We want to add a sterile, single-use syringe filter for lab people who clean up 10 to 100 mL of buffer, medium or sample by hand. It takes the 25 mm, 0.22 µm PES discs we already buy, 0.13 mm thick. Plan on 5 million a year. It's a cheap throwaway, so every gram and every second of work counts, but nothing may ever get round the edge of the membrane.

The inlet is a female Luer lock and the outlet a male Luer slip, both to ISO 80369-7. That means a socket mouth of 4.270 to 4.315 mm and a cone tip of 3.925 to 3.990 mm, both with 6% taper and at least 7.5 mm long. People do the lock up to about 100 N·mm with gloves on, and they need somewhere to hold it well away from the outlet. Our blister pocket takes 35 mm across and 28 mm long. Users must see at a glance that it's the PES one, which is green in our range, but no colourant may touch the sample.

Design for 4.5 bar from a 10 mL or larger syringe, at 4 to 40 °C, and no burst at three times that. Give us at least 3 cm² of working membrane so it doesn't clog early. People chase the last of the sample with air, and no more than 0.12 mL should stay behind after that. Some will pull the plunger back by mistake, and that mustn't tear the membrane. It sees water, buffers and dilute alcohols, gets wiped with 70% ethanol, and we sterilise it in the blister with gamma or ethylene oxide.

# The design

**What the 25 mm disc has to share out**

The disc is fixed, so its area is the first thing to divide. Three square centimetres need a wetted circle of 19.5 mm, and more once supports cover part of it, which leaves at most 2.75 mm a side for sealing and locating. I take a 21.2 mm chamber: π/4 × 21.2² = 353 mm², or 3.5 cm². That leaves 1.9 mm of membrane all round for the seal.

The worst load is 4.5 bar, and 13.5 bar without a burst. Over a 21.5 mm circle, the inner edge of the seal I arrive at below, 4.5 bar pushes the halves apart with 0.45 × 363 = 163 N. The other cases are a plunger pulled back and the lock torque.

**Sealing the edge**

The simplest housing pinches the membrane between two flat lands and holds the halves with a ring moulded over their rims. I don't trust it. A 1.9 mm polypropylene disc (about 1.3 GPa) held only at a 25 mm edge tilts there by roughly 0.09 rad at 4.5 bar. One millimetre further in, the lands would open by nearly 0.1 mm, and the membrane is only 0.13 mm thick. A screwed housing with a gasket would fit in the 35 mm pocket, with nearly 5 mm a side beyond the disc, but it adds a part and a tightening step to a throwaway, and users could open it.

So I fuse the seal. The inlet half carries a pointed bead on a 23 mm circle, 1 mm wide at its root and 0.45 mm high. Ultrasonic welding melts it through the membrane's pores into the outlet half's land. The bead's section is 0.25 mm². The lands stop 0.2 mm apart, and the pores (about 75% of the membrane) plus the free gap take 0.17 mm of that height, so the melt spreads to a band about 1.5 mm wide. The band ties the halves right beside the chamber, where the pressure tries to part them. Its average pull is 163 N / (π × 23 × 1.5) = 1.5 MPa, and prying by the discs adds to that.

The same stroke makes a second joint outside the membrane. The inlet half's spigot is 0.3 mm a side larger than the outlet half's 26.1 mm skirt bore and melts its way in over 1 mm of depth. A 0.5 mm pilot with 0.05 mm of play a side centres it first. A ledge 0.2 mm above the outlet's land ends the travel, so the flat lands never crush the membrane. The weld pushes out about 26 mm³ of flash, and an open step above the skirt has 45 mm³ for it. If the band failed, pressure over the full bore would give 241 N, or 2.9 MPa in this shear weld.

**Polypropylene, and where the green goes**

Both halves are natural medical polypropylene in a radiation-stable grade. It is cheap, stands the liquids and welds to itself. Polycarbonate is stiffer and clearer, but it costs more and can stress-crack in alcohol where the Luer tapers stay wedged.

Pigmenting a half would put colourant in the sample. Printing would keep it dry but leave the weld flash bare. I choose a green ring of the same resin, moulded round the welded capsule. It fuses to both halves, buries the flash, stiffens the rim and gives fingers a wall 4.2 mm high, 12 mm back from the cone's tip. At 30.8 mm across, 100 N·mm needs only 3.2 N at each of two fingers.

The ring's window is 21.6 mm, so the mould steel shuts off on solid plastic just outside the 21.2 mm chamber. On the back the ring lies flush in a rebate of the outlet half, then slopes up at 30° to the wall.

**Walls that hold the pressure**

For a disc clamped at its edge, stress is 0.75 × p × (a/t)². With a = 10.6 mm and a 1.2 mm wall, 13.5 bar would give 79 MPa, far over polypropylene's yield of about 32 MPa at room temperature. The inlet disc is 1.9 mm at the window and grows to 2.3 mm at the hub, which gives 32 MPa at its thinnest. The outlet disc, at 2.1 mm, gives 26 MPa. The formula ignores the thickening toward the hub. Thicker walls would cost resin and cooling time on every shot.

The Luer roots are the other hot spots, so the hub has a 1 mm radius and the cone a 2 mm one. My estimate there is about 30 MPa at 15.6 bar, three times the 5.2 bar that I rate the filter at. At that pressure the disc formula gives 36 MPa at the inlet disc's thin edge, over yield, so that rating isn't shown. The disc's 1.9 mm must grow to at least 2.1 mm, which gives 30 MPa, and the 5.2 bar is still to be tested.

**Carrying the membrane without keeping the sample**

The outlet half supports the membrane on nine rings of ribs at 1 mm pitch, level with its land. Square ribs 0.55 mm wide would mask nearly half of the membrane. With 45° flanks the crests shrink to 0.15 mm and the membrane spans 0.85 mm between them. Crests of 0.3 mm would cover about 0.9 cm² and leave 2.6 cm² open, short of the 3 cm² asked for. Eight radial lanes lead to the drain. Eight short spokes round it leave an open patch of 1.4 mm.

Once air reaches the wet membrane it stops, and everything downstream stays. The 0.2 mm deep grooves hold 48 µL, the drain 20 µL and the pores 35 µL: 103 µL in all. The drain is 1.2 mm, drafted to 1.64 mm at the tip. A 2 mm drain with the same draft would hold 49 µL and take the total to 132 µL, over the limit.

The inlet half has seven rings of ribs, 0.3 mm high, with wider lanes to spread the flow. They stand 0.17 mm clear of the membrane and catch it when someone pulls back. The middle is less well covered: inside the innermost ring a 6.3 mm patch meets only the ceiling, 0.47 mm up, and the open bore.

**The two Luer ends**

The socket is 4.30 mm at the mouth before a small chamfer, and 8 mm deep. The hub is 6.3 mm across and carries two right-hand lugs, 7.78 mm over their crests, with a 5 mm lead. The cone's tip is 3.97 mm. Its 10.5 mm length leaves about 8.2 mm of true taper between the radii at its tip and root. Length adds up to 10 + 4.8 + 10.5 = 25.3 mm.

**Making five million**

All three plastic pieces are injection moulded. With eight cavities and an assumed 20 s shot, a year's number takes 5,000,000 / 8 × 20 s, or about 3,500 hours per tool.

The inlet half needs two slides for its lugs. I trim the lugs to 5.7 mm wide, short of the hub's sides, and give them 28° flanks so that the slides pull clear. The outlet half needs no slides, and its cone is formed in one piece of steel, with no parting line on the taper. It is gated at the skirt, so the disc fills through about 1.1 mm; packing there needs watching. The ring is insert moulded, with its parting line at mid-height of the wall and draft both ways. The membrane is the only bought part.

Assembly runs upward from the outlet half:

1. Stand the outlet half in a nest, ribs up.
2. Lay the membrane in its 25.3 mm seat and hold it by vacuum through the drain.
3. Drop in the inlet half and weld down to the ledge, 1.1 mm of stroke.
4. Look for gaps in the fused band while it is still visible.
5. Mould the ring round the capsule.
6. Leak-test every filter, then pack and sterilise.

**Check against the brief**

- Blister pocket, 35 × 28 mm: met, 30.8 × 25.3 mm.
- Luer ends: met on nominal sizes; moulded parts still need gauging.
- Working membrane, 3 cm²: met on nominal sizes. The crests and spokes cover about 46 mm² of the wetted circle and leave 353 − 46 = 307 mm², or 3.07 cm², open to the grooves. Crests 0.03 mm wider would use up that margin, so the moulded ones must be measured. Fewer ribs would open more, at the price of longer spans, so the nine rings stay. Crests this narrow press harder into the membrane than 0.3 mm ones would, and its spans are 0.85 mm instead of 0.7, so the pressure pulses below must be run on them.
- Left after purging, 0.12 mL: to be tested. The calculation gives 0.103 mL if the air empties the inlet side, so no more than 0.017 mL may cling there.
- Green, with no colourant in the sample: met; the ring lies outside both seals.
- Gloved grip away from the outlet: met, on the ring's wall.
- 4.5 bar in use, and nothing past the membrane's edge: to be tested. The band's strength through PES is unknown, so first parts need burst and bubble-point tests after pressure pulses.
- No burst at 13.5 bar: to be tested, at 40 °C too. Stress comes close to yield at room temperature and polypropylene softens when warm, so I expect local yielding at the sharp corners by the band and window. The inlet disc's 32 MPa leaves no room for that: before the burst test, the thickness of both discs must be set from the resin's yield at 40 °C.
- Pulled plunger: to be tested, because of the 6.3 mm patch in the middle.
- Liquids, ethanol wipe and sterilising: resin chosen for them; to be tested after gamma and ethylene oxide.
- Cheap: not costed. A filter weighs about 3.5 g. The ring takes a third tool and a second moulding step for the colour, the grip and the covered weld; whether that is cheap enough stays open until the cost of a filter, with the ring's share, is worked out.

A syringe smaller than 10 mL can exceed the rating under a thumb, so the blister's lid must be printed with "Use only with syringes of 10 mL or larger". Neither lid nor print is in the model yet.

design.py (build123d, millimetres) builds the pieces and their assembly, and ends with product, the parts list, where each made piece names the folder of its shop programs. Its other words: bodies: what moves as one, the first standing still; joins: how the copies of a body hold; order: each copy with the way it comes from, and how far; stands: false if it is held, hung or bolted down; yearly: how many are made in a year; spec: the ratings, loads, sizes and flows of such a product.

FILE: design.py
"""Sterile syringe filter: a 25 mm PES membrane between two welded PP halves, under an overmoulded ring."""
from math import radians, tan

from build123d import *


# Every piece stands on the z axis, inlet up, with z = 0 on the land that the membrane lies on.

# Membrane and its seal
MEMBRANE_D = 25
MEMBRANE_T = 0.13
SEAT_D = 25.3  # centres the 25 mm filter disc
LEDGE_H = 0.2  # the inlet half lands on this ledge round the seat, so its flat land never crushes the disc
BEAD_D, BEAD_W, BEAD_H = 23, 1, 0.45  # melts through the pores into the outlet's land: a fused band 1.5 wide seals the disc and ties the halves
CHAMBER_D = 21.2  # 3.5 cm2 of membrane is wetted, 3.07 of it over the outlet's grooves

INLET_WALL, OUTLET_WALL = 1.9, 2.1
FACE_SLOPE = 3  # the inlet's wall grows from the window to the hub, which is also draft for the slides
DRAFT = 1
SMALL_R = 0.3

# Ultrasonic shear joint. Its flash rises into the open step over the skirt, where the ring buries it.
CAPSULE_D, SKIRT_H, SKIRT_BORE_D = 28.6, 1.8, 26.1
SHEAR = 0.3  # a side: the spigot melts this far into the skirt, over a depth of 1 and the shoulder
PILOT_L, PILOT_PLAY = 0.5, 0.05  # centres the inlet half in the skirt before the weld starts; the play is a side
LEAD_IN = 0.1  # on the pilot and on the spigot's shoulder

# Ribs and lanes
RIB_OUTER_R, RIB_DRAFT = 10, 10
LANES = 8
INLET_RIBS, INLET_PITCH, INLET_RIB_W, INLET_LANE_W = 7, 1.1, 0.6, 1
INLET_RIB_H = 0.3
HEADROOM = 0.1  # the inlet's ribs stand back from its land
OUTLET_RIBS, OUTLET_PITCH, OUTLET_RIB_W, OUTLET_LANE_W = 9, 1, 0.55, 0.6  # closer, as they carry the membrane; the flanks leave crests 0.15 wide
OUTLET_RIB_H, OUTLET_FLANK = 0.2, 45  # narrow crests mask little membrane, and shallow grooves keep little liquid
SPOKE_R, SPOKE_L, SPOKE_W = 1.35, 1.4, 0.35  # short ribs that carry the membrane round the drain

# Inlet: female Luer lock, ISO 80369-7. The steel of both tapers is ground and tuned to the Luer gauges.
LUER_TAPER = 0.06
MOUTH_D, MOUTH_CHAMFER, SOCKET_DEPTH = 4.3, 0.15, 8
HUB_D, HUB_L = 6.3, 10
HUB_ROOT_R = 1
INLET_BORE_D = 3.4
LUG_D, LUG_LEAD = 7.78, 5
LUG_CREST, LUG_FLANK = 0.4, 28
LUG_W = 5.7  # the lugs end just short of the hub's sides, where their flanks would hook the slides
LUG_SINK = 0.1  # a lug's root lies this far inside the hub
LUG_ARC, LUG_DROP = 150, 1  # the drop is from the mouth to the middle of a lug

# Outlet: male Luer slip, ISO 80369-7
TIP_D, CONE_L = 3.97, 10.5
CONE_ROOT_R = 2
DRAIN_D = 1.2  # drain, grooves and pores keep about 103 ul after an air purge

# Ring
RING_D, WINDOW_D = 30.8, 21.6
RING_PROUD = 1  # above the inlet's face
RING_EDGE_R, RING_LIP_R = 0.5, 0.8
SEAM_STEP = 0.1  # the parting line round the wall
BACK_SLOPE, BACK_FLAT_D = 30, 25.4  # the ring's back runs down to the outlet's face
REBATE_D, REBATE_H = 24.6, 0.9  # and lies flush in this step of the outlet half


def lean(length, angle=DRAFT):
    """How far a drafted face leans over this length."""
    return length * tan(radians(angle))


# Levels
CEILING_Z = LEDGE_H + HEADROOM + INLET_RIB_H
INLET_FACE_Z = CEILING_Z + INLET_WALL  # at the window's edge
OUTLET_FACE_Z = -OUTLET_RIB_H - OUTLET_WALL
MOUTH_Z = INLET_FACE_Z + HUB_L
SOCKET_FLOOR_Z = MOUTH_Z - SOCKET_DEPTH
TIP_Z = OUTLET_FACE_Z - CONE_L
RING_TOP_Z = INLET_FACE_Z + RING_PROUD
RING_BACK_Z = OUTLET_FACE_Z + lean((RING_D - BACK_FLAT_D) / 2, BACK_SLOPE)
SEAM_Z = (RING_TOP_Z + RING_BACK_Z) / 2
AXIS_Z = RING_D / 2

# The capsule's edge, which the ring takes its inside from
SPIGOT_R = SKIRT_BORE_D / 2 + SHEAR  # at the level of the ledge
RIM_Z = INLET_FACE_Z - lean(SPIGOT_R - WINDOW_D / 2, FACE_SLOPE)
RIM_R = SPIGOT_R + lean(RIM_Z - LEDGE_H)
REBATE_ROOT = (REBATE_D / 2 + lean(REBATE_H), OUTLET_FACE_Z + REBATE_H)
HEEL_Z = REBATE_ROOT[1] + lean((CAPSULE_D - BACK_FLAT_D) / 2, BACK_SLOPE)
HEEL = (CAPSULE_D / 2 - lean(SKIRT_H - HEEL_Z), HEEL_Z)
DRAIN_TIP_R = DRAIN_D / 2 + lean(-OUTLET_RIB_H - TIP_Z)


def corner(sketch, r, z):
    """The corner of a half section that lies nearest to (r, z)."""
    return sketch.vertices().sort_by_distance((r, z, 0))[0]


def ribs(count, pitch, width, height, flank, lane_w):
    """Concentric ribs standing on z = 0, cut into arcs by the radial lanes."""
    with BuildPart() as field:
        with BuildSketch(Plane.XZ):
            with Locations([(RIB_OUTER_R - i * pitch, height / 2) for i in range(count)]):
                Trapezoid(width, height, 90 - flank)
        revolve(axis=Axis.Z)
        for i in range(LANES // 2):
            with BuildSketch(Plane.XZ.rotated((0, 0, i * 360 / LANES))):
                with Locations((0, height / 2)):
                    Trapezoid(lane_w, height, 90 + RIB_DRAFT)
            extrude(amount=CHAMBER_D / 2, both=True, mode=Mode.SUBTRACT)
    return field.part


def lug():
    """One start of the right-hand lock thread, trimmed at both sides and flush with the hub's mouth."""
    rise = LUG_LEAD * LUG_ARC / 360
    start_z = MOUTH_Z - LUG_DROP - rise / 2
    root_r = HUB_D / 2 - LUG_SINK
    root = LUG_CREST + 2 * lean(LUG_D / 2 - root_r, LUG_FLANK)
    with BuildPart() as thread:
        with BuildLine() as path:
            Helix(LUG_LEAD, rise, HUB_D / 2, center=(0, 0, start_z))
        with BuildSketch(Plane.XZ):
            with Locations((0, start_z)):
                Polygon((root_r, -root / 2), (LUG_D / 2, -LUG_CREST / 2), (LUG_D / 2, LUG_CREST / 2), (root_r, root / 2), align=None)
        sweep(path=path.line, is_frenet=True)
        Box(2 * LUG_D, LUG_W, 2 * MOUTH_Z, rotation=(0, 0, LUG_ARC / 2), mode=Mode.INTERSECT)
    return thread.part.rotate(Axis.Z, -LUG_ARC / 2)


def make_inlet_half():
    rib_field, lock_lug = ribs(INLET_RIBS, INLET_PITCH, INLET_RIB_W, INLET_RIB_H, RIB_DRAFT, INLET_LANE_W), lug()
    pilot_r = SKIRT_BORE_D / 2 - PILOT_PLAY
    hub_root_z = INLET_FACE_Z + lean((WINDOW_D - HUB_D) / 2, FACE_SLOPE)
    with BuildPart() as half:
        with BuildSketch(Plane.XZ) as section:
            Polygon(
                (INLET_BORE_D / 2 + lean(SOCKET_FLOOR_Z - CEILING_Z), CEILING_Z),
                (CHAMBER_D / 2 - lean(CEILING_Z - LEDGE_H, RIB_DRAFT), CEILING_Z),
                (CHAMBER_D / 2, LEDGE_H),
                (pilot_r, LEDGE_H),
                (pilot_r + lean(PILOT_L), LEDGE_H + PILOT_L),
                (SPIGOT_R + lean(PILOT_L + LEAD_IN), LEDGE_H + PILOT_L + LEAD_IN),
                (RIM_R, RIM_Z),
                (WINDOW_D / 2, INLET_FACE_Z),
                (HUB_D / 2, hub_root_z),
                (HUB_D / 2, MOUTH_Z),
                (MOUTH_D / 2, MOUTH_Z),
                ((MOUTH_D - LUER_TAPER * SOCKET_DEPTH) / 2, SOCKET_FLOOR_Z),
                (INLET_BORE_D / 2, SOCKET_FLOOR_Z),
                align=None,
            )
            with Locations((BEAD_D / 2, LEDGE_H - BEAD_H / 2)):
                Trapezoid(BEAD_W, BEAD_H, 45, rotation=180)
            chamfer(corner(section, MOUTH_D / 2, MOUTH_Z), MOUTH_CHAMFER)
            chamfer(corner(section, pilot_r, LEDGE_H), LEAD_IN)
            fillet(corner(section, HUB_D / 2, hub_root_z), HUB_ROOT_R)
        revolve(axis=Axis.Z)
        with Locations(Location((0, 0, CEILING_Z), (180, 0, 0))):
            add(rib_field)
        with PolarLocations(0, 2):
            add(lock_lug)
    return half.part


def make_outlet_half():
    rib_field = ribs(OUTLET_RIBS, OUTLET_PITCH, OUTLET_RIB_W, OUTLET_RIB_H, OUTLET_FLANK, OUTLET_LANE_W)
    cone_root = ((TIP_D + LUER_TAPER * CONE_L) / 2, OUTLET_FACE_Z)
    with BuildPart() as half:
        # Disc, skirt and the ribs under the membrane
        with BuildSketch(Plane.XZ) as section:
            Polygon(
                (DRAIN_D / 2, -OUTLET_RIB_H),
                (CHAMBER_D / 2 - lean(OUTLET_RIB_H, OUTLET_FLANK), -OUTLET_RIB_H),
                (CHAMBER_D / 2, 0),
                (SEAT_D / 2, 0),
                (SEAT_D / 2 + lean(LEDGE_H, RIB_DRAFT), LEDGE_H),
                (SKIRT_BORE_D / 2, LEDGE_H),
                (SKIRT_BORE_D / 2 + lean(SKIRT_H - LEDGE_H), SKIRT_H),
                (CAPSULE_D / 2, SKIRT_H),
                HEEL,
                REBATE_ROOT,
                (REBATE_D / 2, OUTLET_FACE_Z),
                cone_root,
                (TIP_D / 2, TIP_Z),
                (DRAIN_TIP_R, TIP_Z),
                align=None,
            )
            fillet(corner(section, *cone_root), CONE_ROOT_R)
            fillet([corner(section, *place) for place in ((TIP_D / 2, TIP_Z), REBATE_ROOT, HEEL)], SMALL_R)
        revolve(axis=Axis.Z)
        with Locations((0, 0, -OUTLET_RIB_H)):
            add(rib_field)
        with BuildSketch(Plane.XY.offset(-OUTLET_RIB_H).rotated((0, 0, 180 / LANES))):
            with PolarLocations(SPOKE_R, LANES):
                SlotOverall(SPOKE_L, SPOKE_W)
        extrude(amount=OUTLET_RIB_H, taper=RIB_DRAFT)
    return half.part


def make_membrane():
    with BuildPart() as disc:
        Cylinder(MEMBRANE_D / 2, MEMBRANE_T, align=(Align.CENTER, Align.CENTER, Align.MIN))
    return disc.part


def make_ring():
    edge_r = RING_D / 2 - lean(RING_TOP_Z - SEAM_Z)
    lip_r = WINDOW_D / 2 + lean(RING_PROUD)
    with BuildPart() as ring:
        with BuildSketch(Plane.XZ) as section:
            Polygon(
                (REBATE_D / 2, OUTLET_FACE_Z),
                (BACK_FLAT_D / 2, OUTLET_FACE_Z),
                (edge_r, RING_BACK_Z),
                (RING_D / 2, SEAM_Z),
                (RING_D / 2 - SEAM_STEP, SEAM_Z),
                (edge_r - SEAM_STEP, RING_TOP_Z),
                (lip_r, RING_TOP_Z),
                (WINDOW_D / 2, INLET_FACE_Z),
                (RIM_R, RIM_Z),
                (SPIGOT_R + lean(SKIRT_H - LEDGE_H), SKIRT_H),
                (CAPSULE_D / 2, SKIRT_H),
                HEEL,
                REBATE_ROOT,
                align=None,
            )
            fillet(corner(section, lip_r, RING_TOP_Z), RING_LIP_R)
            fillet([corner(section, edge_r, RING_TOP_Z), corner(section, edge_r, RING_BACK_Z)], RING_EDGE_R)
            fillet([corner(section, *REBATE_ROOT), corner(section, *HEEL)], SMALL_R)
        revolve(axis=Axis.Z)
    return ring.part


if __name__ == "__main__":
    on_edge = Location((0, 0, AXIS_Z), (90, 0, 0))
    assembly = Compound(children=[
        on_edge * make_outlet_half(),  # Outlet half-1
        on_edge * make_membrane(),  # Membrane-1
        on_edge * make_inlet_half(),  # Inlet half-1
        on_edge * make_ring(),  # Ring-1
    ])

RATED_BAR = 5.2
BY_THE_RING = {"grip": "Ring-1", "at": [RING_D / 2, -SEAM_Z, AXIS_Z]}
product = {
    "name": "Syringe filter, PES 0.22 um, 25 mm",
    "yearly": 5_000_000,
    "pieces": {
        # The halves are a natural, milky, radiation-stable PP and the ring is the same with pigment
        "Outlet half": {"folder": "outlet_half", "material": "PP medical", "finish": "clear"},
        "Membrane": {"bought": "hydrophilic PES filter membrane 0.22 um, disc 25 x 0.13", "material": "PES", "finish": "white plastic", "grams": 0.02},
        "Inlet half": {"folder": "inlet_half", "material": "PP medical", "finish": "clear"},
        "Ring": {"folder": "ring", "material": "PP medical", "finish": "#2ad208 plastic"},
    },
    "bodies": {"filter": ["Outlet half-1", "Membrane-1", "Inlet half-1", "Ring-1"]},
    "joins": [
        # One ultrasonic stroke makes all three; the bead's PP fills the pores and the PES stays solid.
        # Spigot and bead are drawn as moulded, so they overlap their mates by what melts
        ["Membrane-1", "Outlet half-1", "weld"],
        ["Membrane-1", "Inlet half-1", "weld"],
        ["Inlet half-1", "Outlet half-1", "weld"],
        ["Ring-1", "Inlet half-1", "overmould"],
        ["Ring-1", "Outlet half-1", "overmould"],
    ],
    "order": [
        {"group": "capsule", "steps": [
            {"put": ["Outlet half-1"]},
            {"put": ["Membrane-1"], "from": [0, -1, 0], "travel": 10},
            {"put": ["Inlet half-1"], "from": [0, -1, 0], "travel": 10},
        ]},
        {"put": ["@capsule"]},
        {"put": ["Ring-1"], "from": [0, -1, 0], "travel": 20},
    ],
    "stands": False,
    "spec": {
        "size": [RING_D, MOUTH_Z - TIP_Z, RING_D],
        "grams": 3.5,
        "mates": [["Inlet half-1", "luer female lock"], ["Outlet half-1", "luer male"], ["Membrane-1", "filter disc 25"]],
        "wetted": ["Inlet half-1", "Membrane-1", "Outlet half-1"],
        "meets": ["water", "ethanol"],
        "range_c": [4, 50],
        "bar": RATED_BAR,
        "loads": [{"in": "Inlet half-1", "bar": RATED_BAR}, {"in": "Outlet half-1", "bar": RATED_BAR}],
        "flows": [{"of": "water", "bar": RATED_BAR, "in": [0, 1 - MOUTH_Z, AXIS_Z], "out": [0, -1 - TIP_Z, AXIS_Z]}],
        "acts": [
            # The ring is held through its blister, which is not drawn
            {"act": "seal peel", "mate": "blister lid", "from": 0, "to": 45, "hold": "Ring-1", "by": ["adhesive"],
             "curve": [[0, 0], [3, 8], [10, 5], [40, 7], [45, 0]], "source": "usual"},
            {"act": "lift", "mate": "blister", "from": 0, "to": 30, **BY_THE_RING, "by": ["weight"],
             "curve": [[0, 0.03], [30, 0.03]], "source": "worked"},
            # The lugs run free, then draw the syringe's cone 0.5 into its wedge
            {"act": "luer lock on", "mate": "syringe", "from": 0, "to": 180, **BY_THE_RING, "by": ["taper", "lugs in the collar"],
             "curve": [[0, 2], [144, 5], [162, 50], [180, 100]], "source": "worked"},
            {"act": "luer slip on", "mate": "needle hub", "from": 0, "to": 5.5, **BY_THE_RING, "by": ["taper"],
             "curve": [[0, 0], [5.2, 0.5], [5.5, 25]], "source": "worked"},
            # Held by its barrel, a 10 ml syringe takes 16.5 N a bar and 3 N of friction; 1.5 bar climbs to 2 as pores block
            {"act": "syringe plunger", "mate": "10 ml syringe", "from": 0, "to": 60, "by": ["back pressure"],
             "curve": [[0, 0], [0.5, 5], [6, 28], [30, 31], [60, 37]], "source": "worked"},
            # The wet membrane stops the air: 2.5 bar is under its bubble point of 3.1
            {"act": "syringe plunger, air purge", "mate": "10 ml syringe", "from": 60, "to": 61, "by": ["back pressure"],
             "curve": [[60, 37], [60.5, 39], [61, 45]], "source": "worked"},
            {"act": "luer slip off", "mate": "needle hub", "from": 5.5, "to": 0, **BY_THE_RING, "by": ["taper"],
             "curve": [[5.5, 18], [5.2, 0.5], [0, 0]], "source": "worked"},
            {"act": "luer lock off", "mate": "syringe", "from": 180, "to": 0, **BY_THE_RING, "by": ["taper", "lugs in the collar"],
             "curve": [[180, 75], [162, 35], [144, 4], [0, 2]], "source": "worked"},
        ],
    },
}
